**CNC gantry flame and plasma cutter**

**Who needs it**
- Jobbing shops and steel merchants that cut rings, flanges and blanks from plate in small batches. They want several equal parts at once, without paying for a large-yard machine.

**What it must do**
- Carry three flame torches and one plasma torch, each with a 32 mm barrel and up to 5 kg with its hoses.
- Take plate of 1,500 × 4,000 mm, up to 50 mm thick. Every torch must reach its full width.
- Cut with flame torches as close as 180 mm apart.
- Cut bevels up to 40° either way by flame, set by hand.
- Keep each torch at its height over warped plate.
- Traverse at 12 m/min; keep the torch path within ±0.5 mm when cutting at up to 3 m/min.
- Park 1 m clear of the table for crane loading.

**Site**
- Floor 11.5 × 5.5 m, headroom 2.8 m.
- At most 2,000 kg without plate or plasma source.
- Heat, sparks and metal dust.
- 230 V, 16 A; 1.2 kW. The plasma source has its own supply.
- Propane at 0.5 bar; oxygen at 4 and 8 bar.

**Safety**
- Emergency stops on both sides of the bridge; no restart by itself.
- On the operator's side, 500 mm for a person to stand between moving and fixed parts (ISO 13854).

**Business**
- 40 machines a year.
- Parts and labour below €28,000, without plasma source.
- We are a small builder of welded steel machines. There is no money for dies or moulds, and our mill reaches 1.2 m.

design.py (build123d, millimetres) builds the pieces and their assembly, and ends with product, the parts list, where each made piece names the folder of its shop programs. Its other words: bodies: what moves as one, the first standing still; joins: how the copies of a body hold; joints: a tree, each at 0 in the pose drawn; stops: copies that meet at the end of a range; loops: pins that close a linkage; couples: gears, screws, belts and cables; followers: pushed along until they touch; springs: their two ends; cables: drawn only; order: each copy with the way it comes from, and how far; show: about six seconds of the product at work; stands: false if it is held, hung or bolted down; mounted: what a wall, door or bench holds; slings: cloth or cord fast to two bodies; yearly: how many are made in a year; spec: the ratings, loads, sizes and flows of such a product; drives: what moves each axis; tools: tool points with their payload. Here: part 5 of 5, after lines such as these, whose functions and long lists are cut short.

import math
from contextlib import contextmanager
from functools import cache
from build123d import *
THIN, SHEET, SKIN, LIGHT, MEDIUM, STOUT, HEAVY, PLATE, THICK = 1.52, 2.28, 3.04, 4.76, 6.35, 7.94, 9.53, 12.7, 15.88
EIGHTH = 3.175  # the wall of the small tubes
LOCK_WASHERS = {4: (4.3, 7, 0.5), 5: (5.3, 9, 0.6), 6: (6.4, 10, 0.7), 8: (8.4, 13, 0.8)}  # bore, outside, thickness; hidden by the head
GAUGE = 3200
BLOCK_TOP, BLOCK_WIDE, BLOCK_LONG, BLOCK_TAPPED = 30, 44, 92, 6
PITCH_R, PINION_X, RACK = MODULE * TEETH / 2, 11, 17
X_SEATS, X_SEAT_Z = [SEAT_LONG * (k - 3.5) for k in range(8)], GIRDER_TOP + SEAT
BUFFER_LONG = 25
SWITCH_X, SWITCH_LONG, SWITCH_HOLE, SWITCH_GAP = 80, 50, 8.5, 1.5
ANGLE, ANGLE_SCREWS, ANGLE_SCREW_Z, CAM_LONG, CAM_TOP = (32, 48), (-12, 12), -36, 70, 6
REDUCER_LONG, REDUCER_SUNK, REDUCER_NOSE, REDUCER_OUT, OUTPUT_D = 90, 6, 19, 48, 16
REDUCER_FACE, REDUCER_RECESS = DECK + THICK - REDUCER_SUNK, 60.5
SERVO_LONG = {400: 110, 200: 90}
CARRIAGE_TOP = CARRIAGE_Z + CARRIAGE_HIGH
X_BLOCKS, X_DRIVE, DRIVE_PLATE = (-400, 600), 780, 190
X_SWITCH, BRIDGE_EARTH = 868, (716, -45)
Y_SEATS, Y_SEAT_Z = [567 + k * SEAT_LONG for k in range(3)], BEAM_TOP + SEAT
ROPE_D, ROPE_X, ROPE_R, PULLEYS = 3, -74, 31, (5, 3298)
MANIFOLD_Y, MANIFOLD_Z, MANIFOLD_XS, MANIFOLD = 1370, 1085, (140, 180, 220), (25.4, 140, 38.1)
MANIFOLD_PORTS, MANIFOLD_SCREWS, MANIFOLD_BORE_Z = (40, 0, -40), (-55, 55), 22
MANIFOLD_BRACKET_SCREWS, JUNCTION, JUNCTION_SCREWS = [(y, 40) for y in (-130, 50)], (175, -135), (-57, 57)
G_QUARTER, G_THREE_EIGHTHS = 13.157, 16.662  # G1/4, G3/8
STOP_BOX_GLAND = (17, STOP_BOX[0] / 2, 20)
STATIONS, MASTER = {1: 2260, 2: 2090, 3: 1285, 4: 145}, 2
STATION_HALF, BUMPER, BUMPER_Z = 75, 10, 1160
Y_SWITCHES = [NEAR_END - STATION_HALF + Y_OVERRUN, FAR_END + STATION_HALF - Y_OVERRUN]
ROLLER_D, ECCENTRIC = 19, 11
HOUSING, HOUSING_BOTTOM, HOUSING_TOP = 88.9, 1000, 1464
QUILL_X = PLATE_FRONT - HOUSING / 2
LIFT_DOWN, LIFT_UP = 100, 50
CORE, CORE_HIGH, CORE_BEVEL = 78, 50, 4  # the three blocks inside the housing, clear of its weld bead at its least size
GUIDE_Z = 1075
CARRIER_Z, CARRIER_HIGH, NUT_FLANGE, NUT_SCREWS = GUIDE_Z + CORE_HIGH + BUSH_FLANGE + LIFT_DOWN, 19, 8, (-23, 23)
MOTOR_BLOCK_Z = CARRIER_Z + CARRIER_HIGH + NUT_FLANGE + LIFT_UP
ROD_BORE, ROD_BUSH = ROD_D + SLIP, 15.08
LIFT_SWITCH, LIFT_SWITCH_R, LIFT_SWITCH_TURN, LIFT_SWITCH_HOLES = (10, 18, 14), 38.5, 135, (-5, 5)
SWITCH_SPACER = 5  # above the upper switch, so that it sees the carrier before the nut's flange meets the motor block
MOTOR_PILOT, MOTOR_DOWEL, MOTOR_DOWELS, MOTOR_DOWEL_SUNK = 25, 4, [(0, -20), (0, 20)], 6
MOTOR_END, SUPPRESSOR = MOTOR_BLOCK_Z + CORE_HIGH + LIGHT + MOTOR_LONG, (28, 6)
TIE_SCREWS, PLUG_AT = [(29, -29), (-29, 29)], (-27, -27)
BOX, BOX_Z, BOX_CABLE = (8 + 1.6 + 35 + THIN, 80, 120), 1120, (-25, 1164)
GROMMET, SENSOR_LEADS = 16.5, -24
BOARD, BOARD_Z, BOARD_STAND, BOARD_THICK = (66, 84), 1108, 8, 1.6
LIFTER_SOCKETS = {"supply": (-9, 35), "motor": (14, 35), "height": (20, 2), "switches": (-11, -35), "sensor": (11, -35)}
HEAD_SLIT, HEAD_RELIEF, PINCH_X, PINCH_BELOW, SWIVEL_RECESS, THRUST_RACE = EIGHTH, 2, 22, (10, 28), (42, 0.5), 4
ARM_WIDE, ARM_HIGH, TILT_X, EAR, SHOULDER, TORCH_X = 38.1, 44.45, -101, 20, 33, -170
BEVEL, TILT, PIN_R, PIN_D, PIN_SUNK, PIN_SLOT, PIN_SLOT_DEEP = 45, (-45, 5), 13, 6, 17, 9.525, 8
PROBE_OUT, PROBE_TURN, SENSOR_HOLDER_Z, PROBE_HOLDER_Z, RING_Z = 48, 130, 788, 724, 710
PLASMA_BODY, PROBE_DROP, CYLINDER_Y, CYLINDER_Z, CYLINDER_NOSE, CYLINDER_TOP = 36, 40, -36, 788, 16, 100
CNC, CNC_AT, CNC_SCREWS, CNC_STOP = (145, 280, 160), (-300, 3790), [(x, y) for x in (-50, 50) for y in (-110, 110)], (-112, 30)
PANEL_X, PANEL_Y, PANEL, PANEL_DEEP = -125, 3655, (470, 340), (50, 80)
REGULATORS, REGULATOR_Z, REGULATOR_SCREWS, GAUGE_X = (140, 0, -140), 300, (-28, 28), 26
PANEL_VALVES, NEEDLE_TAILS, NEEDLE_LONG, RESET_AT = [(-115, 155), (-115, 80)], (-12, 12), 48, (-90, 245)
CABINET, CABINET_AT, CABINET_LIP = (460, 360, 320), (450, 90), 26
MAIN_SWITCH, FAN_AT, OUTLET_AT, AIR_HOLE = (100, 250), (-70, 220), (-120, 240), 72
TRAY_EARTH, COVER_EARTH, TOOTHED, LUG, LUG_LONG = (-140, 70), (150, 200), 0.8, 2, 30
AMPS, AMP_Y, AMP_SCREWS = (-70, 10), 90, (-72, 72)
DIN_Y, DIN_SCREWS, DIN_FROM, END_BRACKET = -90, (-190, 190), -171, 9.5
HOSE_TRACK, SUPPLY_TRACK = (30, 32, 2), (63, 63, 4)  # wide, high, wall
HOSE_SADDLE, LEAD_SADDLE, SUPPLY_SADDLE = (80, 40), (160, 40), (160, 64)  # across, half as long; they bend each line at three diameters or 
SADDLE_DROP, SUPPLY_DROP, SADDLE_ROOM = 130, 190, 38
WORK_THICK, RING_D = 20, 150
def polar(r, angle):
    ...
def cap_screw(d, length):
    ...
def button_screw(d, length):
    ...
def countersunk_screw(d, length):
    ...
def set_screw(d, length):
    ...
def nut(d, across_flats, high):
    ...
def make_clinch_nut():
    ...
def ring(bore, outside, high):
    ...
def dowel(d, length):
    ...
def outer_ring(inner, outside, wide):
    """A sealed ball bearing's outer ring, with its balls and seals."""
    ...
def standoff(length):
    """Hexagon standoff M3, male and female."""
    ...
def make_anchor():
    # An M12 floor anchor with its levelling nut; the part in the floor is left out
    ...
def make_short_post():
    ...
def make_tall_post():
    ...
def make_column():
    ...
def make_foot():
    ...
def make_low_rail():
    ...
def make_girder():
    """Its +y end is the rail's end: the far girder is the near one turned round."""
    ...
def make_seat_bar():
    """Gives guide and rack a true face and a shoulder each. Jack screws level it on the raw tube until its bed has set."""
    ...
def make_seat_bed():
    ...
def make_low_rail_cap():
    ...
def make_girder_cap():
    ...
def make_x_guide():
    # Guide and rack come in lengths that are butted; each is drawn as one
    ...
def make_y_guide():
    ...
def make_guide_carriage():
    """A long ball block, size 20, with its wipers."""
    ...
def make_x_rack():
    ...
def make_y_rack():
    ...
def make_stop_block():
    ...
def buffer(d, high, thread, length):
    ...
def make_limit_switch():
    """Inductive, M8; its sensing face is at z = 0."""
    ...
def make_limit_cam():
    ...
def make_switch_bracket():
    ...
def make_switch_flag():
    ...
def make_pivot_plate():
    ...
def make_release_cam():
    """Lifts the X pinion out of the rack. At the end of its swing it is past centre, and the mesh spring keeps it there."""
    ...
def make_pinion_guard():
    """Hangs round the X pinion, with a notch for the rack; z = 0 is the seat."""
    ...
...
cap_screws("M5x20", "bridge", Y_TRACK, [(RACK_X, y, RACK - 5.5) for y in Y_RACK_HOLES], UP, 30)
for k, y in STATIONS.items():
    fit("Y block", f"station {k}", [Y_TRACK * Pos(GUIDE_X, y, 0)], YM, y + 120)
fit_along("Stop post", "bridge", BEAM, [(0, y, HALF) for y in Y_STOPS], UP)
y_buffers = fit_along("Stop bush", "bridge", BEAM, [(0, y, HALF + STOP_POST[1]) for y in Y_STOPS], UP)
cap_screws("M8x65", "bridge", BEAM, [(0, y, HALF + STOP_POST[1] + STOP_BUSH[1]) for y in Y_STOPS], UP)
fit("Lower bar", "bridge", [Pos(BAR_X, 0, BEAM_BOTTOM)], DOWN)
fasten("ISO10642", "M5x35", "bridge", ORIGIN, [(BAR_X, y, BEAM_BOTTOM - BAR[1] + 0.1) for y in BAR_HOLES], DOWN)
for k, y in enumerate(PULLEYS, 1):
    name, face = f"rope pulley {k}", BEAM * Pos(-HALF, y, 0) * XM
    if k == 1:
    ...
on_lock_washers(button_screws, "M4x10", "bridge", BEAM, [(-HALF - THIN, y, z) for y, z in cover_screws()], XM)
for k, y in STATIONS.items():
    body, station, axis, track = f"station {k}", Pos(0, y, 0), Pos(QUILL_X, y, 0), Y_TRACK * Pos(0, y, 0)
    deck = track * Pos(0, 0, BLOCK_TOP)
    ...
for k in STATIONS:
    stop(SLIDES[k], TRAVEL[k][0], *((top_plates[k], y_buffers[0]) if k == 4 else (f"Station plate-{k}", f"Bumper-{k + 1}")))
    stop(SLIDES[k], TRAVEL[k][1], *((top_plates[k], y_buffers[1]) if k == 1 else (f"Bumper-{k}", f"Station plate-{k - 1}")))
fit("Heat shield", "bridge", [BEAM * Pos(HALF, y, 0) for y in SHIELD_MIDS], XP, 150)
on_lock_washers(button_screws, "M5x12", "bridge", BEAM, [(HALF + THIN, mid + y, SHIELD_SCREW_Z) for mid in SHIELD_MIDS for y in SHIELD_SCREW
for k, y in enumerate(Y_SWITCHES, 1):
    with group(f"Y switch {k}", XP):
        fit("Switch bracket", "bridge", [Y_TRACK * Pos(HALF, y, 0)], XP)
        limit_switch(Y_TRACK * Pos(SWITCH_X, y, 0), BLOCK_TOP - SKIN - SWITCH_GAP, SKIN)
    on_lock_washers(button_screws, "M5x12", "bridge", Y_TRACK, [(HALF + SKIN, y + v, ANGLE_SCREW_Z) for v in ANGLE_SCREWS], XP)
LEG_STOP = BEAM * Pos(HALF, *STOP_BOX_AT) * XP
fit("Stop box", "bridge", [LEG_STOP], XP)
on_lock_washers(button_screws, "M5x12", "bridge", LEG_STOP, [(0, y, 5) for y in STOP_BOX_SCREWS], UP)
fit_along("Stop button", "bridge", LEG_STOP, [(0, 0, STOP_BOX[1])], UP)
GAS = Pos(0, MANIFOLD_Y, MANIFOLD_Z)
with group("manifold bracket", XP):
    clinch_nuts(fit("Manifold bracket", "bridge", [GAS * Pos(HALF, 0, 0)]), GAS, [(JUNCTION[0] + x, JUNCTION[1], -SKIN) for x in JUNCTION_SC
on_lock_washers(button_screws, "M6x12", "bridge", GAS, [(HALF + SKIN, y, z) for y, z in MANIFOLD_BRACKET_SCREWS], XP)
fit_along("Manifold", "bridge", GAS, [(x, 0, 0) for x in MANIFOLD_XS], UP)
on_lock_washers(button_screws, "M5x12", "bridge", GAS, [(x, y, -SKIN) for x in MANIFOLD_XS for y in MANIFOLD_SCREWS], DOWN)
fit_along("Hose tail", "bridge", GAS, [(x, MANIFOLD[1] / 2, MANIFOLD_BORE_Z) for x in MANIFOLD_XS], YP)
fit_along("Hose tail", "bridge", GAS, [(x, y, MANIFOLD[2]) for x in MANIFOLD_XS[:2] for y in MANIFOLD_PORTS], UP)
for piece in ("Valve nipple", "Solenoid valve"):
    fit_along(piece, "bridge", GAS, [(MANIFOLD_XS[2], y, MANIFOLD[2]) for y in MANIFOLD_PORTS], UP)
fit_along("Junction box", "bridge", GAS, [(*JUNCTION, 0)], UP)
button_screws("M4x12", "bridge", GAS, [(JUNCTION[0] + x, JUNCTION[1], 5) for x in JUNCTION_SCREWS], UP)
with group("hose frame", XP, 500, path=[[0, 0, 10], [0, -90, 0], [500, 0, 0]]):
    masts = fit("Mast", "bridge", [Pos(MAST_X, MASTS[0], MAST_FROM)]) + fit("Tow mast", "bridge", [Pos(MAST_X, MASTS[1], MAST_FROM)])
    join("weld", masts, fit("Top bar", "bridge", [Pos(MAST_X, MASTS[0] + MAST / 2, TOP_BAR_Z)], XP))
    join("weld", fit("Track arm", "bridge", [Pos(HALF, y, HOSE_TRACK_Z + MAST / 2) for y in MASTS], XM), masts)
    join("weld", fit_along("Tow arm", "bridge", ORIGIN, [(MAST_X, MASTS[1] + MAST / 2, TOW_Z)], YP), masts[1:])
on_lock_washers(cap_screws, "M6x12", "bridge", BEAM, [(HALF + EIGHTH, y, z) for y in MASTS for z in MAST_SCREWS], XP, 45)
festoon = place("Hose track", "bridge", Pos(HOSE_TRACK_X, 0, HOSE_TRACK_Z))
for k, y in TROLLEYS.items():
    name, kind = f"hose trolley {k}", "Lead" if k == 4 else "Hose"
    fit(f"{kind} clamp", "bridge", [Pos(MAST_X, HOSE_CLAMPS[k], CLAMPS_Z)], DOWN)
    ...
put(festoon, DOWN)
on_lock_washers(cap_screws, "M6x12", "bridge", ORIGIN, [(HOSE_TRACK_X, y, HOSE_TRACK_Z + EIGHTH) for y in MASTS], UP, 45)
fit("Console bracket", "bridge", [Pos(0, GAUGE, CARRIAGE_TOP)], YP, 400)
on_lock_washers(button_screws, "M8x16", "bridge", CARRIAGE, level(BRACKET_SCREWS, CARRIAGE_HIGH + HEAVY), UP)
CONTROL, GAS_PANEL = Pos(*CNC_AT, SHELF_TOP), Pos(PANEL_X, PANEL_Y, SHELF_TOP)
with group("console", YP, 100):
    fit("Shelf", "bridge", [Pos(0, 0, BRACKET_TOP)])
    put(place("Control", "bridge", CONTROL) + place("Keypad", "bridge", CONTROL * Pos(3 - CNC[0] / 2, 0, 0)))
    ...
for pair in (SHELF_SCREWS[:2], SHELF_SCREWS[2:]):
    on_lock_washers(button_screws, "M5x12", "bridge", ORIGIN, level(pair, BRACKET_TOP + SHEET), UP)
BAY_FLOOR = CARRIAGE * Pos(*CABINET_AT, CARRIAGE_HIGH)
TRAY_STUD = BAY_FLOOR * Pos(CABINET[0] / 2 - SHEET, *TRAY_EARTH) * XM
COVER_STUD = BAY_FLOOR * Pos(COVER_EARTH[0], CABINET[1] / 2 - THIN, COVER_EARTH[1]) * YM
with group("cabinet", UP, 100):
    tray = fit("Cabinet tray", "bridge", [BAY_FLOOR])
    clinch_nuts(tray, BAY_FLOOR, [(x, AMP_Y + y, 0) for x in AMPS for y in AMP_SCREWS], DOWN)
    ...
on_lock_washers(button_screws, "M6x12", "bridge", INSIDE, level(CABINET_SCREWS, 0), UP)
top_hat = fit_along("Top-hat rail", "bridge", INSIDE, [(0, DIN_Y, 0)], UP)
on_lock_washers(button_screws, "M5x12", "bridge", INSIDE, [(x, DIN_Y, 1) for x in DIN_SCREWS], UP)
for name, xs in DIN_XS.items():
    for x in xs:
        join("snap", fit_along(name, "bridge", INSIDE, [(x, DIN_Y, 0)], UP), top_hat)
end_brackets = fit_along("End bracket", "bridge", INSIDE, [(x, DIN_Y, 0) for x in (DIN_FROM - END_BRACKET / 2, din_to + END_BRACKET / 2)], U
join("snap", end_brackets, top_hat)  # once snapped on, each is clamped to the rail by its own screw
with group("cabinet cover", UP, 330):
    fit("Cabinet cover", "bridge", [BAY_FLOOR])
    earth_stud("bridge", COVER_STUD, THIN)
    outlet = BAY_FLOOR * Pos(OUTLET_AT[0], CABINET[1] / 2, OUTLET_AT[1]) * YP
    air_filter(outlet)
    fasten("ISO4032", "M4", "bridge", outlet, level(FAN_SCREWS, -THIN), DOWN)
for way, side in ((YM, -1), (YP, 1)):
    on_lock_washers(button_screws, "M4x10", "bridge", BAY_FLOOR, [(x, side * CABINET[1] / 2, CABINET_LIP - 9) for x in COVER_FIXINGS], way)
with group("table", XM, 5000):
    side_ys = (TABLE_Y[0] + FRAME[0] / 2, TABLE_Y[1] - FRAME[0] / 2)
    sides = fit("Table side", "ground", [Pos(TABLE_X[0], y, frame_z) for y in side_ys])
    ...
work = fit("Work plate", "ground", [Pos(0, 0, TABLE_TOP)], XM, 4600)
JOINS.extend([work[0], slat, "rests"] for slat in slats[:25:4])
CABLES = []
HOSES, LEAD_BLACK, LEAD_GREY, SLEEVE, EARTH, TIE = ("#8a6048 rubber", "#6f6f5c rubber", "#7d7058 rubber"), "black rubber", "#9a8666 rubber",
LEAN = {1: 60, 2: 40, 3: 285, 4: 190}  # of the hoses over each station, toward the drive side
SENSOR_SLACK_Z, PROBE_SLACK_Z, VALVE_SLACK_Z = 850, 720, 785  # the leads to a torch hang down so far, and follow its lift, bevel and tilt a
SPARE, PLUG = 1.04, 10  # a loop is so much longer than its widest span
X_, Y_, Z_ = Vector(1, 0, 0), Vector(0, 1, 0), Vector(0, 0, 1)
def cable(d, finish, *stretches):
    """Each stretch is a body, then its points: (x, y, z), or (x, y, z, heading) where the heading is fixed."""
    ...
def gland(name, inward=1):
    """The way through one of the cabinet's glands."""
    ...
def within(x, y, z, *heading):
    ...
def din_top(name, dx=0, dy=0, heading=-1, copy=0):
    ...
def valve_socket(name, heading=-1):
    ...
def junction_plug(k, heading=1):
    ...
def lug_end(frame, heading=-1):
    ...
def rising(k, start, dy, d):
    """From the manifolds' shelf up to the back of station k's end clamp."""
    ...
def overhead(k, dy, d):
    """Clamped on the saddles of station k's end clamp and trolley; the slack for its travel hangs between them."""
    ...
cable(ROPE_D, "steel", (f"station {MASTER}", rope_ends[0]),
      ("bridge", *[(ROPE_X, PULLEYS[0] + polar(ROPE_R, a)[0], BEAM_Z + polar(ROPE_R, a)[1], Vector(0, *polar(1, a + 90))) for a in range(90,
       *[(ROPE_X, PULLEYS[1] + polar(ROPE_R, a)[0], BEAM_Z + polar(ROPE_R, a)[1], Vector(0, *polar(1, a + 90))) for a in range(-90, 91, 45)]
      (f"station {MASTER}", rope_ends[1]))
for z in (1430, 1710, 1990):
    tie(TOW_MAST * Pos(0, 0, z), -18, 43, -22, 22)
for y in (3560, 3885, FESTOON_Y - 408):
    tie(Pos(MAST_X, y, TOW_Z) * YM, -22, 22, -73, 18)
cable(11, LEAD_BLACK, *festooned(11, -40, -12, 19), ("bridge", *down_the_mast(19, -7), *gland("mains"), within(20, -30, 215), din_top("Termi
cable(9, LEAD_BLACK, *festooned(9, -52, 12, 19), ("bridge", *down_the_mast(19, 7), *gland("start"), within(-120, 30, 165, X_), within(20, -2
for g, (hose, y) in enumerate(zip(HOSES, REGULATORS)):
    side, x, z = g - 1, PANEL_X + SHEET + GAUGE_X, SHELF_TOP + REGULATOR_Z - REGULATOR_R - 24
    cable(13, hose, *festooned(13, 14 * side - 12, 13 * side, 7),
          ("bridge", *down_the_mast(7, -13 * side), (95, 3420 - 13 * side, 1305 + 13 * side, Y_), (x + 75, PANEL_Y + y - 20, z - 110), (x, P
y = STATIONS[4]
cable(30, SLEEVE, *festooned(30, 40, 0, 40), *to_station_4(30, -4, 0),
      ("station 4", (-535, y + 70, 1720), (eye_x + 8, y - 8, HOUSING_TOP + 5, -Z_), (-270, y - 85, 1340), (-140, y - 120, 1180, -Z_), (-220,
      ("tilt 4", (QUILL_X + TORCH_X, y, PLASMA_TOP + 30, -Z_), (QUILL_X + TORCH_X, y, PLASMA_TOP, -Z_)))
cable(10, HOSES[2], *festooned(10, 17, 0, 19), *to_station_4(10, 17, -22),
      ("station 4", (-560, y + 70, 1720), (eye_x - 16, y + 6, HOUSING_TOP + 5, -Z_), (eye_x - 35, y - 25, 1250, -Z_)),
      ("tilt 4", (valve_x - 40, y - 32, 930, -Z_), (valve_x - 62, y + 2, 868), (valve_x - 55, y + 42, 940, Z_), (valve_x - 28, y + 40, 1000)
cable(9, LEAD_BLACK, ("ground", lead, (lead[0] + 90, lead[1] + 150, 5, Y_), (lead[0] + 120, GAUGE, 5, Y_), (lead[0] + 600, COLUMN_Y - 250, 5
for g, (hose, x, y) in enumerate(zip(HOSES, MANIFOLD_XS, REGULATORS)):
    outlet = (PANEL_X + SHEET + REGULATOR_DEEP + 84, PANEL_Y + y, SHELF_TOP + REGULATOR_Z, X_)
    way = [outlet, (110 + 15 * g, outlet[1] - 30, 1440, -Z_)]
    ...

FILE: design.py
# Stations: lifter cable, the leads inside and the sensor leads
for k, y in STATIONS.items():
    body, socket = f"station {k}", junction_plug(k - 1)
    px, py = QUILL_X + PLUG_AT[0], y + PLUG_AT[1]
    cable(7, LEAD_GREY, ("bridge", socket, *rising(k, socket, 26, 7)), *overhead(k, 26, 7),
          (body, (-400, y + LEAN[k] / 2 + 60, 1640), (-270, y + 16, 1495), (-135, y + 8, 1484, X_), (-92, y - 5, 1530, Z_), (-130, y - 18, 1582, -X_), (px, py, HOUSING_TOP + SKIN + 58, -Z_)))
    front = QUILL_X - HOUSING / 2

    def lifter_socket(name, dy=0, heading=1):
        across, up = LIFTER_SOCKETS[name]
        return (front - BOARD_STAND - BOARD_THICK - PLUG, y - across + dy, BOARD_Z + up, heading * X_)

    def to_board(name, dy, dz=0, end=0):
        socket = lifter_socket(name, end)
        return (front + 5, y + BOX_CABLE[0] + dy, BOX_CABLE[1] + dz, -X_), (front - 12, y + BOX_CABLE[0] + dy, BOX_CABLE[1] + dz, -X_), (front - 35, (socket[1] + y + BOX_CABLE[0]) / 2, (socket[2] + BOX_CABLE[1]) / 2), socket

    def down_the_corner(dx, dy):
        return (px + dx, py + dy, MOTOR_BLOCK_Z + CORE_HIGH + 4, -Z_), (px + dx, py + dy, MOTOR_BLOCK_Z - 4, -Z_), (px + dx, py + dy, BOX_CABLE[1] + 30, -Z_)

    cable(5, LEAD_BLACK, (body, (px, py, HOUSING_TOP + SKIN - 8, -Z_), *down_the_corner(-2, -3), *to_board("supply", -3)))
    cable(3, LEAD_BLACK, (body, (QUILL_X - SUPPRESSOR[0] / 2, y, MOTOR_END + 2, -X_), (QUILL_X - 22, y, MOTOR_END + 2, -X_), (QUILL_X - 34, y - 4, MOTOR_END - 12, -Z_), (QUILL_X - 32, y - 12, MOTOR_BLOCK_Z + CORE_HIGH + 60, -Z_), *down_the_corner(-3, 2), *to_board("motor", 2)))
    cable(3, LEAD_BLACK, (body, lifter_socket("supply", -8, -1), (front - 36, y - 8, BOARD_Z + 20), lifter_socket("height")))
    for z, dy, dz, end in ((MOTOR_BLOCK_Z - SWITCH_SPACER - LIFT_SWITCH[2] / 2, 0, -4, -2), (GUIDE_Z + CORE_HIGH + LIFT_SWITCH[2] / 2, 3, -3, 2)):
        lead_out = spot(Pos(QUILL_X, y, z) * Rot(0, 0, LIFT_SWITCH_TURN), LIFT_SWITCH_R, LIFT_SWITCH[1] / 2, 0)
        cable(2, LEAD_GREY, (body, (*lead_out, -X_ - Y_), (QUILL_X - 37, y + 8, z + math.copysign(3, BOX_CABLE[1] - z)), (QUILL_X - 34, y - 10, (z + 3 * BOX_CABLE[1]) / 4), *to_board("switches", dy, dz, end)))

    def out_of_cover(dx, dy):
        return lifter_socket("sensor", dy, -1), *[(front + SENSOR_LEADS + dx, y + dy, BOX_Z - BOX[2] / 2 + dz, -Z_) for dz in (3, -12)]

    for side in (-1, 1) if k == 4 else (1,):
        dx, dy = polar(side * PROBE_OUT, PROBE_TURN)
        x, top = QUILL_X + TORCH_X + dx, PROBE_HOLDER_Z + 40 if k == 4 else RING_Z + THIN + 226
        slack = [(front - 5, y + 50 * side, 790, -Z_), (front - 35, y + 66 * side, PROBE_SLACK_Z, -X_)] if k == 4 else [(front - 40, y + 40, SENSOR_SLACK_Z)]
        cable(4, LEAD_GREY, (body, *out_of_cover(1.5, 2.5 * side), *slack), ("probes" if k == 4 else f"tilt {k}", (x + 25, y + dy + 8 * side, top + 45, -X_), (x, y + dy, top, -Z_)))
    if k == 4:
        cable(4, LEAD_GREY, (body, *out_of_cover(-2.5, 0), (front - 20, y + 36, 830, -Z_), (front - 42, y + 44, VALVE_SLACK_Z, -X_), (front - 64, y + 52, 845, Z_)),
              ("tilt 4", (*spot(PLACES["Probe cylinder"][0], 0, -9, CYLINDER_TOP - 12), PLACES["Probe cylinder"][0].y_axis.direction)))

# Servo cables
y = STATIONS[MASTER]
servo_z = REDUCER_FACE + REDUCER_LONG - 35
cable(10, "#c8682a rubber", ("bridge", within(AMPS[1] - 7, AMP_Y - 35, 147, Z_), within(-90, -20, 225), *gland("Y servo", -1), (135, 3120, 1160), (108, 2900, 1125, -Y_), (105, 1900, 1130, -Y_), *rising(MASTER, (105, 1720), -28, 10)),
      *overhead(MASTER, -28, 10), (f"station {MASTER}", (-380, y - 45, 1760, -Z_), (-100, y - 60, 1620), (110, y - 20, 1470, -Z_)), ("Y release", (PINION_X + 42, y, Y_SEAT_Z + servo_z + SERVO_LONG[200], -X_)))
cable(10, "#c8682a rubber", ("bridge", within(AMPS[0] - 7, AMP_Y + 35, 147, Z_), within(40, AMP_Y + 20, 195, X_), *gland("X servo", -1)),
      ("X release", (X_DRIVE, GAUGE + PINION_X + 42, X_SEAT_Z + servo_z + SERVO_LONG[400], -Y_)))

# Control, valves, junction box, stop buttons and limit switches
cnc_x, cnc_y, cnc_z = spot(CONTROL, CNC[0] / 2 + 30, -90, 50)
cable(10, LEAD_BLACK, ("bridge", din_top("Terminals", 20, 0, 1), within(20, -10, 200), *gland("control", -1), (90, 3362, 1248, -X_), (-120, 3375, 1250, -X_), (-150, 3560, 1255, Y_), (cnc_x, cnc_y, cnc_z, -X_)))
reset = spot(GAS_PANEL, 38, *RESET_AT)
cable(5, LEAD_BLACK, ("bridge", (*reset, X_), (reset[0] + 80, reset[1] - 90, 1400), (-40, 3385, 1275, -X_), (-120, 3380, 1262, -X_), (-155, 3560, 1267, Y_), (cnc_x, cnc_y, cnc_z + 8, -X_)))
cable(8, LEAD_BLACK, ("bridge", valve_socket("panel", 1), within(60, 150, 175, -X_), within(-130, 120, 175, -X_), *gland("valves", -1), (165, 3480, 1330), (30, 3470, 1600, Y_), (-30, PANEL_Y - 140, 1573, -Z_)))
for a, b in zip(REGULATORS[:0:-1], REGULATORS[-2::-1]):
    cable(5, LEAD_BLACK, ("bridge", (-30, PANEL_Y + a + 6, 1573, Z_), (-30, PANEL_Y + (a + b) / 2, 1610, Y_), (-30, PANEL_Y + b, 1573, -Z_)))
junction_y = MANIFOLD_Y + JUNCTION[1]
cable(11, LEAD_BLACK, ("bridge", din_top("Terminals", -20, 0, 1), within(0, -70, 165, -X_), *gland("junction", -1), (150, 3100, 1150), (92, 2900, 1095, -Y_), (90, 1600, 1105, -Y_), (95, 1330, 1150, -Y_), (110, junction_y - 10, 1205), junction_plug(5, -1)))
for k, port in zip((8, 9, 4), MANIFOLD_PORTS):
    cable(4, LEAD_BLACK, ("bridge", junction_plug(k), (265, junction_y + 10, 1200), (305, MANIFOLD_Y + port - 20, 1170), (MANIFOLD_XS[2] + 60, MANIFOLD_Y + port, MANIFOLD_Z + MANIFOLD[2] + 42, -X_)))
cable(6, LEAD_BLACK, ("bridge", din_top("Safety relay", 0, 10, 1), within(-100, -40, 170), *gland("stop", -1), (140, 3200, 1130), (75, 2900, 1082, -Y_), (75, 1600, 1095, -Y_), (75, 1100, 1095, -Y_), (88, 400, 1090, -Y_), *[(*spot(LEG_STOP * Pos(*STOP_BOX_GLAND), 0, v, 0), -Y_) for v in (22, -8)], spot(LEG_STOP, 7, 7.2, STOP_BOX_GLAND[2])))
switch_z = Y_SEAT_Z + BLOCK_TOP - SKIN - SWITCH_GAP - SWITCH_LONG
cable(4, LEAD_GREY, ("bridge", (SWITCH_X, Y_SWITCHES[0], switch_z, -Z_), (SWITCH_X, Y_SWITCHES[0] + 5, 1075), (85, Y_SWITCHES[0] + 45, 1055, Y_), (80, 330, 1075, Y_), (85, 1080, 1105, Y_), (150, junction_y - 50, 1175, Y_), junction_plug(6, -1)))
cable(4, LEAD_GREY, ("bridge", (SWITCH_X, Y_SWITCHES[1], switch_z, -Z_), (78, Y_SWITCHES[1] - 40, 1110, -Y_), (76, 1600, 1110, -Y_), (80, 1300, 1160, -Y_), (140, junction_y - 30, 1190), junction_plug(7, -1)))
switch_top = spot(DRIVE_DECK, X_SWITCH, SWITCH_X, CAM_TOP + SWITCH_GAP - BLOCK_TOP + SWITCH_LONG)
cable(4, LEAD_GREY, ("bridge", (*switch_top, Z_), (X_SWITCH - 30, GAUGE + 115, CARRIAGE_TOP + 60), *gland("X switch"), within(160, -40, 110), din_top("Terminals", 35, 10)))

# Earth leads
cable(4, EARTH, ("bridge", lug_end(BRIDGE_STUD, 1), (BRIDGE_EARTH[0] - 4, GAUGE + 4, CARRIAGE_TOP - 45, Z_), (730, GAUGE + 45, CARRIAGE_TOP + 60), *gland("earth"), din_top("Terminals", 42, 0)))
cable(4, EARTH, ("bridge", din_top("Terminals", 42, -15, 1), within(175, -150, 95), within(205, -80, 85), lug_end(TRAY_STUD)))
cable(4, EARTH, ("bridge", din_top("Terminals", 42, 15, 1), within(120, -20, 280), within(130, 130, 285), lug_end(COVER_STUD)))

# Inside the cabinet
for d, start, end in ((5, din_top("Breaker", 0, -10, 1), din_top("Power supply", 15, -10)), (5, din_top("Breaker", 10, 0, 1), din_top("Contactor", -10, -10)),
                      (5, din_top("Power supply", -15, 10, 1), din_top("Terminals", -35, -10)), *[(4, din_top("Safety relay", 6 * k - 3, -10, 1), din_top("Contactor", 0, -10, copy=k)) for k in (0, 1)],
                      (4, din_top("Terminals", -30, 10, 1), din_top("Safety relay", 0, 0)),
                      (5, din_top("Terminals", -40, 0, 1), din_top("Contactor", 15, -15)), (6, din_top("Contactor", 0, 12, 1), din_top("Contactor", 10, -15, copy=1)),
                      (5, din_top("Contactor", 15, 0, 1, 1), din_top("Terminals", -25, -15)),
                      (4, din_top("Contactor", 15, 15, 1, 1), valve_socket("supply")), (5, din_top("Terminals", 10, -10, 1), valve_socket("signals")), (5, din_top("Terminals", 28, 15, 1), valve_socket("torches")),
                      *[(4, din_top(name, 0, -15, 1), din_top("Terminals", 6 * k - 12, -18)) for k, name in enumerate(("Start relay", "Arc coupler", "Arc isolator"))],
                      *[(4, din_top("Arc coupler", 0, 15, 1), din_top(name, 0, -5)) for name in ("Start relay", "Arc isolator")],
                      *[(5, din_top("Contactor", -10 + 10 * k, 10, 1, 1), within(x - 7, AMP_Y - 10, 147, -Z_)) for k, x in enumerate(AMPS)],
                      *[(4, din_top("Terminals", 8 * k, 18, 1), within(x - 7, AMP_Y + 12, 147, -Z_)) for k, x in enumerate(AMPS)]):
    cable(d, LEAD_GREY, ("bridge", start, ((start[0] + end[0]) / 2, (start[1] + end[1]) / 2, max(start[2], end[2], CARRIAGE_TOP + 125) + 35), end))
for dz, end in ((-4, din_top("Terminals", 22, -18)), (4, din_top("Breaker", -10, 0))):
    cable(6, LEAD_GREY, ("bridge", (*spot(BAY_FLOOR, CABINET[0] / 2 - 38, MAIN_SWITCH[0], MAIN_SWITCH[1] + dz), -X_), within(90 - 10 * dz, 0, 235 + dz), end))
cable(4, LEAD_GREY, ("bridge", within(CABINET[0] / 2 - SHEET - 25, FAN_AT[0], FAN_AT[1] - 12, -X_), din_top("Terminals", 32, -10)))


def ring_cut(x, ys, steps=12):
    """All four torches go once round a ring."""
    return [{"move": {"X": x + polar(RING_D / 2, 360 * n / steps)[0], **{name: y + polar(RING_D / 2, 360 * n / steps)[1] for name, y in ys.items()}}, "seconds": 0.2, "steady": True} for n in range(1, steps + 1)]


# The slaves are spaced by hand with the master at rest; clamped to the rope, all four then move alike.
SET_BY_HAND, CROSS, ALONG = {"station 1": 320, "Y": 0, "station 3": 315, "station 4": 965}, -480, 2200
SPACED = {name: y + CROSS for name, y in SET_BY_HAND.items()}
LIFTS = [f"Z{k}" for k in STATIONS]
FLOWS = [{"of": gas, "bar": bar, "in": spot(GAS, x, MANIFOLD[1] / 2 - 14, MANIFOLD_BORE_Z), "out": spot(GAS, x, MANIFOLD_PORTS[2], MANIFOLD[2] - 12), "bore": 5}
         for gas, bar, x in zip(("propane", "oxygen", "oxygen"), (0.5, 4, 8), MANIFOLD_XS)]


if __name__ == "__main__":
    assembly = Compound(children=[
        *[at * make_anchor() for at in PLACES["Anchor"]],  # Anchor
        *[at * make_low_rail() for at in PLACES["Low rail"]],  # Low rail
        *[at * make_short_post() for at in PLACES["Short post"]],  # Short post
        *[at * make_foot() for at in PLACES["Foot"]],  # Foot
        *[at * make_low_rail_cap() for at in PLACES["Low rail cap"]],  # Low rail cap
        *[at * make_girder() for at in PLACES["Girder"]],  # Girder
        *[at * make_tall_post() for at in PLACES["Tall post"]],  # Tall post
        *[at * make_girder_cap() for at in PLACES["Girder cap"]],  # Girder cap
        *[at * make_column() for at in PLACES["Column"]],  # Column
        *[at * make_track_arm() for at in PLACES["Track arm"]],  # Track arm
        *[at * nut(12, 18, 10.8) for at in PLACES["Nut M12"]],  # Nut M12
        *[at * make_supply_track() for at in PLACES["Supply track"]],  # Supply track
        *[at * make_supply_trolley() for at in PLACES["Supply clamp"]],  # Supply clamp
        *[at * make_tow_trolley() for at in PLACES["Tow trolley"]],  # Tow trolley
        *[at * make_supply_trolley() for at in PLACES["Supply trolley"]],  # Supply trolley
        *[at * cap_screw(6, 12) for at in PLACES["Cap screw M6x12"]],  # Cap screw M6x12
        *[at * ring(*LOCK_WASHERS[4]) for at in PLACES["Lock washer M4"]],  # Lock washer M4
        *[at * ring(*LOCK_WASHERS[5]) for at in PLACES["Lock washer M5"]],  # Lock washer M5
        *[at * ring(*LOCK_WASHERS[6]) for at in PLACES["Lock washer M6"]],  # Lock washer M6
        *[at * ring(*LOCK_WASHERS[8]) for at in PLACES["Lock washer M8"]],  # Lock washer M8
        *[at * make_seat_bed() for at in PLACES["Seat bed"]],  # Seat bed
        *[at * make_seat_bar() for at in PLACES["Seat bar"]],  # Seat bar
        *[at * make_x_guide() for at in PLACES["X guide"]],  # X guide
        *[at * make_x_rack() for at in PLACES["X rack"]],  # X rack
        *[at * cap_screw(5, 16) for at in PLACES["Cap screw M5x16"]],  # Cap screw M5x16
        *[at * cap_screw(5, 20) for at in PLACES["Cap screw M5x20"]],  # Cap screw M5x20
        *[at * make_carriage_tube() for at in PLACES["Carriage tube"]],  # Carriage tube
        *[at * make_drive_plate() for at in PLACES["Drive plate"]],  # Drive plate
        *[at * make_guide_carriage() for at in PLACES["X block"]],  # X block
        *[at * cap_screw(5, 14) for at in PLACES["Cap screw M5x14"]],  # Cap screw M5x14
        *[at * make_pinion_guard() for at in PLACES["Pinion guard"]],  # Pinion guard
        *[at * dowel(12, 24) for at in PLACES["Dowel 12x24"]],  # Dowel 12x24
        *[at * make_stop_block() for at in PLACES["Stop block"]],  # Stop block
        *[at * cap_screw(6, 80) for at in PLACES["Cap screw M6x80"]],  # Cap screw M6x80
        *[at * buffer(25, BUFFER_LONG, 6, 18) for at in PLACES["Buffer"]],  # Buffer
        *[at * make_end_plate() for at in PLACES["End plate"]],  # End plate
        *[at * buffer(14, 36, 5, 5) for at in PLACES["End knob"]],  # End knob
        *[at * make_limit_cam() for at in PLACES["Limit cam"]],  # Limit cam
        *[at * make_limit_switch() for at in PLACES["Limit switch"]],  # Limit switch
        *[at * nut(8, 13, 4) for at in PLACES["Thin nut M8x1"]],  # Thin nut M8x1
        *[at * button_screw(8, 25) for at in PLACES["Button screw M8x25"]],  # Button screw M8x25
        *[at * ring(8.4, 15, TOOTHED) for at in PLACES["Toothed washer"]],  # Toothed washer
        *[at * make_cable_lug() for at in PLACES["Cable lug"]],  # Cable lug
        *[at * nut(8, 13, 6.8) for at in PLACES["Nut M8"]],  # Nut M8
        *[at * make_skirt() for at in PLACES["Skirt"]],  # Skirt
        *[at * make_pivot_plate() for at in PLACES["Pivot plate"]],  # Pivot plate
        *[at * make_reducer_case() for at in PLACES["Reducer"]],  # Reducer
        *[at * make_reducer_output() for at in PLACES["Reducer output"]],  # Reducer output
        *[at * make_reducer_input() for at in PLACES["Reducer input"]],  # Reducer input
        *[at * cap_screw(5, 12) for at in PLACES["Cap screw M5x12"]],  # Cap screw M5x12
        *[at * make_pinion() for at in PLACES["X pinion"]],  # X pinion
        *[at * set_screw(5, 6) for at in PLACES["Set screw M5x6"]],  # Set screw M5x6
        *[at * servo_case(400) for at in PLACES["X servo"]],  # X servo
        *[at * servo_rotor(400) for at in PLACES["X servo rotor"]],  # X servo rotor
        *[at * make_ball_knob() for at in PLACES["Ball knob"]],  # Ball knob
        *[at * make_shoulder_screw() for at in PLACES["Shoulder screw"]],  # Shoulder screw
        *[at * make_mesh_spring() for at in PLACES["Mesh spring"]],  # Mesh spring
        *[at * make_spring_block() for at in PLACES["Spring block"]],  # Spring block
        *[at * cap_screw(5, 30) for at in PLACES["Cap screw M5x30"]],  # Cap screw M5x30
        *[at * make_release_cam() for at in PLACES["Release cam"]],  # Release cam
        *[at * make_beam() for at in PLACES["Beam"]],  # Beam
        *[at * make_beam_flange() for at in PLACES["Beam flange"]],  # Beam flange
        *[at * make_cap_frame() for at in PLACES["Cap frame"]],  # Cap frame
        *[at * make_leg_head() for at in PLACES["Leg head"]],  # Leg head
        *[at * make_leg_side() for at in PLACES["Leg side"]],  # Leg side
        *[at * make_leg_edge() for at in PLACES["Leg edge"]],  # Leg edge
        *[at * make_clinch_nut() for at in PLACES["Clinch nut"]],  # Clinch nut
        *[at * make_leg_wheel() for at in PLACES["Leg wheel"]],  # Leg wheel
        *[at * make_leg_axle() for at in PLACES["Leg axle"]],  # Leg axle
        *[at * ring(12, 17.1, 8) for at in PLACES["Inner ring 6001"]],  # Inner ring 6001
        *[at * outer_ring(17.1, 28, 8) for at in PLACES["Outer ring 6001"]],  # Outer ring 6001
        *[at * make_axle_sleeve() for at in PLACES["Axle sleeve"]],  # Axle sleeve
        *[at * cap_screw(8, 16) for at in PLACES["Cap screw M8x16"]],  # Cap screw M8x16
        *[at * make_scraper() for at in PLACES["Scraper"]],  # Scraper
        *[at * button_screw(4, 10) for at in PLACES["Button screw M4x10"]],  # Button screw M4x10
        *[at * cap_screw(8, 20) for at in PLACES["Cap screw M8x20"]],  # Cap screw M8x20
        *[at * cap_screw(10, 25) for at in PLACES["Cap screw M10x25"]],  # Cap screw M10x25
        *[at * make_beam_cap() for at in PLACES["Beam cap"]],  # Beam cap
        *[at * make_y_guide() for at in PLACES["Y guide"]],  # Y guide
        *[at * make_y_rack() for at in PLACES["Y rack"]],  # Y rack
        *[at * make_guide_carriage() for at in PLACES["Y block"]],  # Y block
        *[at * make_stop_post() for at in PLACES["Stop post"]],  # Stop post
        *[at * make_stop_bush() for at in PLACES["Stop bush"]],  # Stop bush
        *[at * cap_screw(8, 65) for at in PLACES["Cap screw M8x65"]],  # Cap screw M8x65
        *[at * make_lower_bar() for at in PLACES["Lower bar"]],  # Lower bar
        *[at * countersunk_screw(5, 35) for at in PLACES["Countersunk screw M5x35"]],  # Countersunk screw M5x35
        *[at * make_pulley_spacer() for at in PLACES["Pulley spacer"]],  # Pulley spacer
        *[at * make_rope_pulley() for at in PLACES["Rope pulley"]],  # Rope pulley
        *[at * ring(8, 12.5, 7) for at in PLACES["Inner ring 608"]],  # Inner ring 608
        *[at * outer_ring(12.5, 22, 7) for at in PLACES["Outer ring 608"]],  # Outer ring 608
        *[at * make_pulley_cover() for at in PLACES["Pulley cover"]],  # Pulley cover
        *[at * make_tension_plate() for at in PLACES["Tension plate"]],  # Tension plate
        *[at * button_screw(6, 16) for at in PLACES["Button screw M6x16"]],  # Button screw M6x16
        *[at * make_jack_block() for at in PLACES["Jack block"]],  # Jack block
        *[at * button_screw(5, 20) for at in PLACES["Button screw M5x20"]],  # Button screw M5x20
        *[at * set_screw(6, 40) for at in PLACES["Set screw M6x40"]],  # Set screw M6x40
        *[at * make_tension_spacer() for at in PLACES["Tension spacer"]],  # Tension spacer
        *[at * make_tension_cover() for at in PLACES["Tension cover"]],  # Tension cover
        *[at * button_screw(8, 16) for at in PLACES["Button screw M8x16"]],  # Button screw M8x16
        *[at * make_top_plate() for at in PLACES["Top plate"]],  # Top plate
        *[at * make_switch_flag() for at in PLACES["Switch flag"]],  # Switch flag
        *[at * make_guide_block() for at in PLACES["Guide block"]],  # Guide block
        *[at * make_guide_bush() for at in PLACES["Guide bush"]],  # Guide bush
        *[at * make_guide_rod() for at in PLACES["Guide rod"]],  # Guide rod
        *[at * cap_screw(4, 35) for at in PLACES["Cap screw M4x35"]],  # Cap screw M4x35
        *[at * make_quill() for at in PLACES["Quill"]],  # Quill
        *[at * make_nut_carrier() for at in PLACES["Nut carrier"]],  # Nut carrier
        *[at * ring(ROD_BORE, ROD_BUSH, CARRIER_HIGH) for at in PLACES["Rod bush"]],  # Rod bush
        *[at * make_lead_screw() for at in PLACES["Lead screw"]],  # Lead screw
        *[at * make_lead_nut() for at in PLACES["Lead nut"]],  # Lead nut
        *[at * cap_screw(4, 16) for at in PLACES["Cap screw M4x16"]],  # Cap screw M4x16
        *[at * make_lift_switch() for at in PLACES["Lift switch"]],  # Lift switch
        *[at * cap_screw(3, 20) for at in PLACES["Cap screw M3x20"]],  # Cap screw M3x20
        *[at * ring(3.2, 6, SWITCH_SPACER) for at in PLACES["Switch spacer"]],  # Switch spacer
        *[at * cap_screw(3, 25) for at in PLACES["Cap screw M3x25"]],  # Cap screw M3x25
        *[at * make_motor_block() for at in PLACES["Motor block"]],  # Motor block
        *[at * make_circlip() for at in PLACES["Circlip"]],  # Circlip
        *[at * make_coupling() for at in PLACES["Coupling"]],  # Coupling
        *[at * make_motor_plate() for at in PLACES["Motor plate"]],  # Motor plate
        *[at * make_lift_motor() for at in PLACES["Lift motor"]],  # Lift motor
        *[at * make_lift_motor_shaft() for at in PLACES["Lift motor shaft"]],  # Lift motor shaft
        *[at * make_suppressor() for at in PLACES["Suppressor"]],  # Suppressor
        *[at * dowel(MOTOR_DOWEL, 10) for at in PLACES["Dowel 4x10"]],  # Dowel 4x10
        *[at * cap_screw(4, 10) for at in PLACES["Cap screw M4x10"]],  # Cap screw M4x10
        *[at * cap_screw(4, 55) for at in PLACES["Cap screw M4x55"]],  # Cap screw M4x55
        *[at * make_lifter_housing() for at in PLACES["Lifter housing"]],  # Lifter housing
        *[at * make_station_plate() for at in PLACES["Station plate"]],  # Station plate
        *[at * cap_screw(6, 30) for at in PLACES["Cap screw M6x30"]],  # Cap screw M6x30
        *[at * make_rope_clamp() for at in PLACES["Rope clamp"]],  # Rope clamp
        *[at * make_rope_pad() for at in PLACES["Rope pad"]],  # Rope pad
        *[at * make_thumb_screw() for at in PLACES["Thumb screw"]],  # Thumb screw
        *[at * buffer(10, BUMPER, 4, 10) for at in PLACES["Bumper"]],  # Bumper
        *[at * make_lifter_cap() for at in PLACES["Lifter cap"]],  # Lifter cap
        *[at * make_hose_eye() for at in PLACES["Hose eye"]],  # Hose eye
        *[at * make_lifter_plug() for at in PLACES["Lifter plug"]],  # Lifter plug
        *[at * nut(16, 19, 4.5) for at in PLACES["Plug nut"]],  # Plug nut
        *[at * cap_screw(5, 120) for at in PLACES["Cap screw M5x120"]],  # Cap screw M5x120
        *[at * grommet(EIGHTH) for at in PLACES["Housing grommet"]],  # Housing grommet
        *[at * standoff(BOARD_STAND) for at in PLACES["Standoff 8"]],  # Standoff 8
        *[at * make_lifter_board() for at in PLACES["Lifter board"]],  # Lifter board
        *[at * standoff(35) for at in PLACES["Standoff 35"]],  # Standoff 35
        *[at * make_board_cover() for at in PLACES["Board cover"]],  # Board cover
        *[at * grommet(THIN) for at in PLACES["Cover grommet"]],  # Cover grommet
        *[at * button_screw(3, 6) for at in PLACES["Button screw M3x6"]],  # Button screw M3x6
        *[at * make_bellows() for at in PLACES["Bellows"]],  # Bellows
        *[at * make_head() for at in PLACES["Head"]],  # Head
        *[at * cap_screw(6, 40) for at in PLACES["Cap screw M6x40"]],  # Cap screw M6x40
        *[at * make_torch_arm() for at in PLACES["Torch arm"]],  # Torch arm
        *[at * dowel(8, 24) for at in PLACES["Dowel 8x24"]],  # Dowel 8x24
        *[at * dowel(PIN_D, 24) for at in PLACES["Dowel 6x24"]],  # Dowel 6x24
        *[at * make_torch_clamp() for at in PLACES["Torch clamp"]],  # Torch clamp
        *[at * ring(8.4, 18, 2) for at in PLACES["Spring washer"]],  # Spring washer
        *[at * cap_screw(8, 35) for at in PLACES["Cap screw M8x35"]],  # Cap screw M8x35
        *[at * make_flame_torch() for at in PLACES["Flame torch"]],  # Flame torch
        *[at * flashback_arrestor(G_THREE_EIGHTHS) for at in PLACES["Fuel arrestor"]],  # Fuel arrestor
        *[at * flashback_arrestor(G_QUARTER) for at in PLACES["Preheat arrestor"]],  # Preheat arrestor
        *[at * flashback_arrestor(G_THREE_EIGHTHS) for at in PLACES["Cutting arrestor"]],  # Cutting arrestor
        *[at * make_sensor_holder() for at in PLACES["Sensor holder"]],  # Sensor holder
        *[at * make_nozzle() for at in PLACES["Nozzle"]],  # Nozzle
        *[at * make_nozzle_nut() for at in PLACES["Nozzle nut"]],  # Nozzle nut
        *[at * make_height_sensor() for at in PLACES["Height sensor"]],  # Height sensor
        *[at * make_sensor_insulator() for at in PLACES["Sensor insulator"]],  # Sensor insulator
        *[at * make_sensor_tip() for at in PLACES["Sensor tip"]],  # Sensor tip
        *[at * make_sensor_ring() for at in PLACES["Sensor ring"]],  # Sensor ring
        *[at * set_screw(5, 8) for at in PLACES["Set screw M5x8"]],  # Set screw M5x8
        *[at * cap_screw(6, 25) for at in PLACES["Cap screw M6x25"]],  # Cap screw M6x25
        *[at * ring(10.1, 24, THRUST_RACE) for at in PLACES["Thrust race"]],  # Thrust race
        *[at * make_star_knob() for at in PLACES["Star knob"]],  # Star knob
        *[at * make_roller_plate() for at in PLACES["Roller plate"]],  # Roller plate
        *[at * make_roller_stud() for at in PLACES["Roller stud"]],  # Roller stud
        *[at * ring(12.05, ROLLER_D, 11) for at in PLACES["Roller"]],  # Roller
        *[at * make_master_plate() for at in PLACES["Master plate"]],  # Master plate
        *[at * make_pinion() for at in PLACES["Y pinion"]],  # Y pinion
        *[at * servo_case(200) for at in PLACES["Y servo"]],  # Y servo
        *[at * servo_rotor(200) for at in PLACES["Y servo rotor"]],  # Y servo rotor
        *[at * make_drive_hood() for at in PLACES["Drive hood"]],  # Drive hood
        *[at * ring(ROPE_D, 8, 10) for at in PLACES["Rope sleeve"]],  # Rope sleeve
        *[at * make_plasma_torch() for at in PLACES["Plasma torch"]],  # Plasma torch
        *[at * make_plasma_cap() for at in PLACES["Plasma cap"]],  # Plasma cap
        *[at * make_cylinder_holder() for at in PLACES["Cylinder holder"]],  # Cylinder holder
        *[at * make_probe_cylinder() for at in PLACES["Probe cylinder"]],  # Probe cylinder
        *[at * make_probe_piston() for at in PLACES["Probe piston"]],  # Probe piston
        *[at * nut(6, 10, 5.2) for at in PLACES["Nut M6"]],  # Nut M6
        *[at * make_probe_holder() for at in PLACES["Probe holder"]],  # Probe holder
        *[at * make_plate_probe() for at in PLACES["Plate probe"]],  # Plate probe
        *[at * make_heat_shield() for at in PLACES["Heat shield"]],  # Heat shield
        *[at * make_switch_bracket() for at in PLACES["Switch bracket"]],  # Switch bracket
        *[at * make_stop_box() for at in PLACES["Stop box"]],  # Stop box
        *[at * button_screw(5, 12) for at in PLACES["Button screw M5x12"]],  # Button screw M5x12
        *[at * panel_device(34, 28) for at in PLACES["Stop button"]],  # Stop button
        *[at * make_manifold_bracket() for at in PLACES["Manifold bracket"]],  # Manifold bracket
        *[at * button_screw(6, 12) for at in PLACES["Button screw M6x12"]],  # Button screw M6x12
        *[at * make_manifold() for at in PLACES["Manifold"]],  # Manifold
        *[at * make_hose_tail() for at in PLACES["Hose tail"]],  # Hose tail
        *[at * make_valve_nipple() for at in PLACES["Valve nipple"]],  # Valve nipple
        *[at * make_solenoid_valve() for at in PLACES["Solenoid valve"]],  # Solenoid valve
        *[at * make_junction_box() for at in PLACES["Junction box"]],  # Junction box
        *[at * button_screw(4, 12) for at in PLACES["Button screw M4x12"]],  # Button screw M4x12
        *[at * make_mast() for at in PLACES["Mast"]],  # Mast
        *[at * make_top_bar() for at in PLACES["Top bar"]],  # Top bar
        *[at * make_tow_mast() for at in PLACES["Tow mast"]],  # Tow mast
        *[at * make_tow_arm() for at in PLACES["Tow arm"]],  # Tow arm
        *[at * make_hose_track() for at in PLACES["Hose track"]],  # Hose track
        *[at * end_clamp(HOSE_SADDLE) for at in PLACES["Hose clamp"]],  # Hose clamp
        *[at * end_clamp(LEAD_SADDLE) for at in PLACES["Lead clamp"]],  # Lead clamp
        *[at * trolley(HOSE_TRACK, HOSE_SADDLE, SADDLE_DROP, 0) for at in PLACES["Hose trolley"]],  # Hose trolley
        *[at * trolley(HOSE_TRACK, LEAD_SADDLE, SADDLE_DROP, 0) for at in PLACES["Lead trolley"]],  # Lead trolley
        *[at * make_console_bracket() for at in PLACES["Console bracket"]],  # Console bracket
        *[at * make_shelf() for at in PLACES["Shelf"]],  # Shelf
        *[at * make_cnc() for at in PLACES["Control"]],  # Control
        *[at * make_keypad() for at in PLACES["Keypad"]],  # Keypad
        *[at * make_gas_panel() for at in PLACES["Gas panel"]],  # Gas panel
        *[at * nut(5, 8, 4.7) for at in PLACES["Nut M5"]],  # Nut M5
        *[at * make_regulator() for at in PLACES["Regulator"]],  # Regulator
        *[at * fluted_knob(42, 45) for at in PLACES["Regulator knob"]],  # Regulator knob
        *[at * make_gauge() for at in PLACES["Gauge"]],  # Gauge
        *[at * make_needle_valve() for at in PLACES["Needle valve"]],  # Needle valve
        *[at * fluted_knob(32, 26) for at in PLACES["Valve knob"]],  # Valve knob
        *[at * panel_device(22, 18) for at in PLACES["Reset button"]],  # Reset button
        *[at * nut(22, 27, 5) for at in PLACES["Panel nut"]],  # Panel nut
        *[at * make_cabinet_tray() for at in PLACES["Cabinet tray"]],  # Cabinet tray
        *[at * button_screw(8, 12) for at in PLACES["Button screw M8x12"]],  # Button screw M8x12
        *[at * cable_gland(20, 24, 28, 11.2) for at in PLACES["Gland"]],  # Gland
        *[at * nut(20, 24, 5) for at in PLACES["Gland nut"]],  # Gland nut
        *[at * cable_gland(12, 15, 22, 5) for at in PLACES["Small gland"]],  # Small gland
        *[at * nut(12, 17, 5) for at in PLACES["Small gland nut"]],  # Small gland nut

        *[at * panel_device(36, 30) for at in PLACES["Main switch"]],  # Main switch
        *[at * make_fan() for at in PLACES["Fan"]],  # Fan
        *[at * make_filter_grille() for at in PLACES["Filter grille"]],  # Filter grille
        *[at * make_filter_mat() for at in PLACES["Filter mat"]],  # Filter mat
        *[at * button_screw(4, 20) for at in PLACES["Button screw M4x20"]],  # Button screw M4x20
        *[at * nut(4, 7, 3.2) for at in PLACES["Nut M4"]],  # Nut M4
        *[at * make_cabinet_seal() for at in PLACES["Cabinet seal"]],  # Cabinet seal
        *[at * make_servo_amplifier() for at in PLACES["X amplifier"]],  # X amplifier
        *[at * make_servo_amplifier() for at in PLACES["Y amplifier"]],  # Y amplifier
        *[at * nut(3, 5.5, 2.4) for at in PLACES["Nut M3"]],  # Nut M3
        *[at * make_valve_board() for at in PLACES["Valve board"]],  # Valve board
        *[at * make_din_rail() for at in PLACES["Top-hat rail"]],  # Top-hat rail
        *[at * din_unit(*DIN_UNITS["Power supply"][1]) for at in PLACES["Power supply"]],  # Power supply
        *[at * din_unit(*DIN_UNITS["Breaker"][1]) for at in PLACES["Breaker"]],  # Breaker
        *[at * din_unit(*DIN_UNITS["Safety relay"][1]) for at in PLACES["Safety relay"]],  # Safety relay
        *[at * din_unit(*DIN_UNITS["Contactor"][1]) for at in PLACES["Contactor"]],  # Contactor
        *[at * din_unit(*DIN_UNITS["Start relay"][1]) for at in PLACES["Start relay"]],  # Start relay
        *[at * din_unit(*DIN_UNITS["Arc coupler"][1]) for at in PLACES["Arc coupler"]],  # Arc coupler
        *[at * din_unit(*DIN_UNITS["Arc isolator"][1]) for at in PLACES["Arc isolator"]],  # Arc isolator
        *[at * din_unit(*DIN_UNITS["Terminals"][1]) for at in PLACES["Terminals"]],  # Terminals
        *[at * din_unit(END_BRACKET, 50, 36) for at in PLACES["End bracket"]],  # End bracket
        *[at * make_cabinet_cover() for at in PLACES["Cabinet cover"]],  # Cabinet cover
        *[at * make_table_side() for at in PLACES["Table side"]],  # Table side
        *[at * make_table_cross() for at in PLACES["Table cross"]],  # Table cross
        *[at * make_table_leg() for at in PLACES["Table leg"]],  # Table leg
        *[at * make_table_cap() for at in PLACES["Table cap"]],  # Table cap
        *[at * make_keeper_comb() for at in PLACES["Keeper comb"]],  # Keeper comb
        *[at * make_slat_comb() for at in PLACES["Slat comb"]],  # Slat comb
        *[at * make_chute_end() for at in PLACES["Chute end"]],  # Chute end
        *[at * make_chute() for at in PLACES["Chute"]],  # Chute
        *[at * make_slat() for at in PLACES["Slat"]],  # Slat
        *[at * make_work_plate() for at in PLACES["Work plate"]],  # Work plate
    ])

product = {
    "name": "3000 CNC gantry flame and plasma cutter",
    "yearly": 40,
    "pieces": PIECES,
    "bodies": BODIES,
    "joins": JOINS,
    "joints": JOINTS,
    "stops": STOPS,
    "loops": LOOPS,
    "couples": COUPLES,
    "followers": FOLLOWERS,
    "springs": SPRINGS,
    "slings": SLINGS,
    "drives": DRIVES,
    "tools": TOOLS,
    "cables": CABLES,
    "order": OPEN_STEPS[0],
    "show": [
        {"move": {**{name: LIFT_UP - SWITCH_SPACER for name in LIFTS}, **SET_BY_HAND}, "seconds": 0.9},
        {"move": {"X": ALONG + RING_D / 2, **SPACED}, "seconds": 1.5},
        {"move": {**{name: -20 for name in LIFTS[:3]}, "Z4": 1, "probes": -PROBE_DROP}, "seconds": 0.6},
        {"move": {**{name: -48 for name in LIFTS[:3]}, "Z4": -3, "probes": 0}, "seconds": 0.4},
        *ring_cut(ALONG, SPACED),
        {"move": {name: 0 for name in LIFTS}, "seconds": 0.5},
        {"move": {"X": 0, **SET_BY_HAND}, "seconds": 1.2},
        {"move": {name: 0 for name in SET_BY_HAND}, "seconds": 0.6},
    ],
    "stands": False,
    "mounted": anchors,
    "spec": {"grams": 1_600_000, "volts": 230, "watts": 1200, "flows": FLOWS},
}
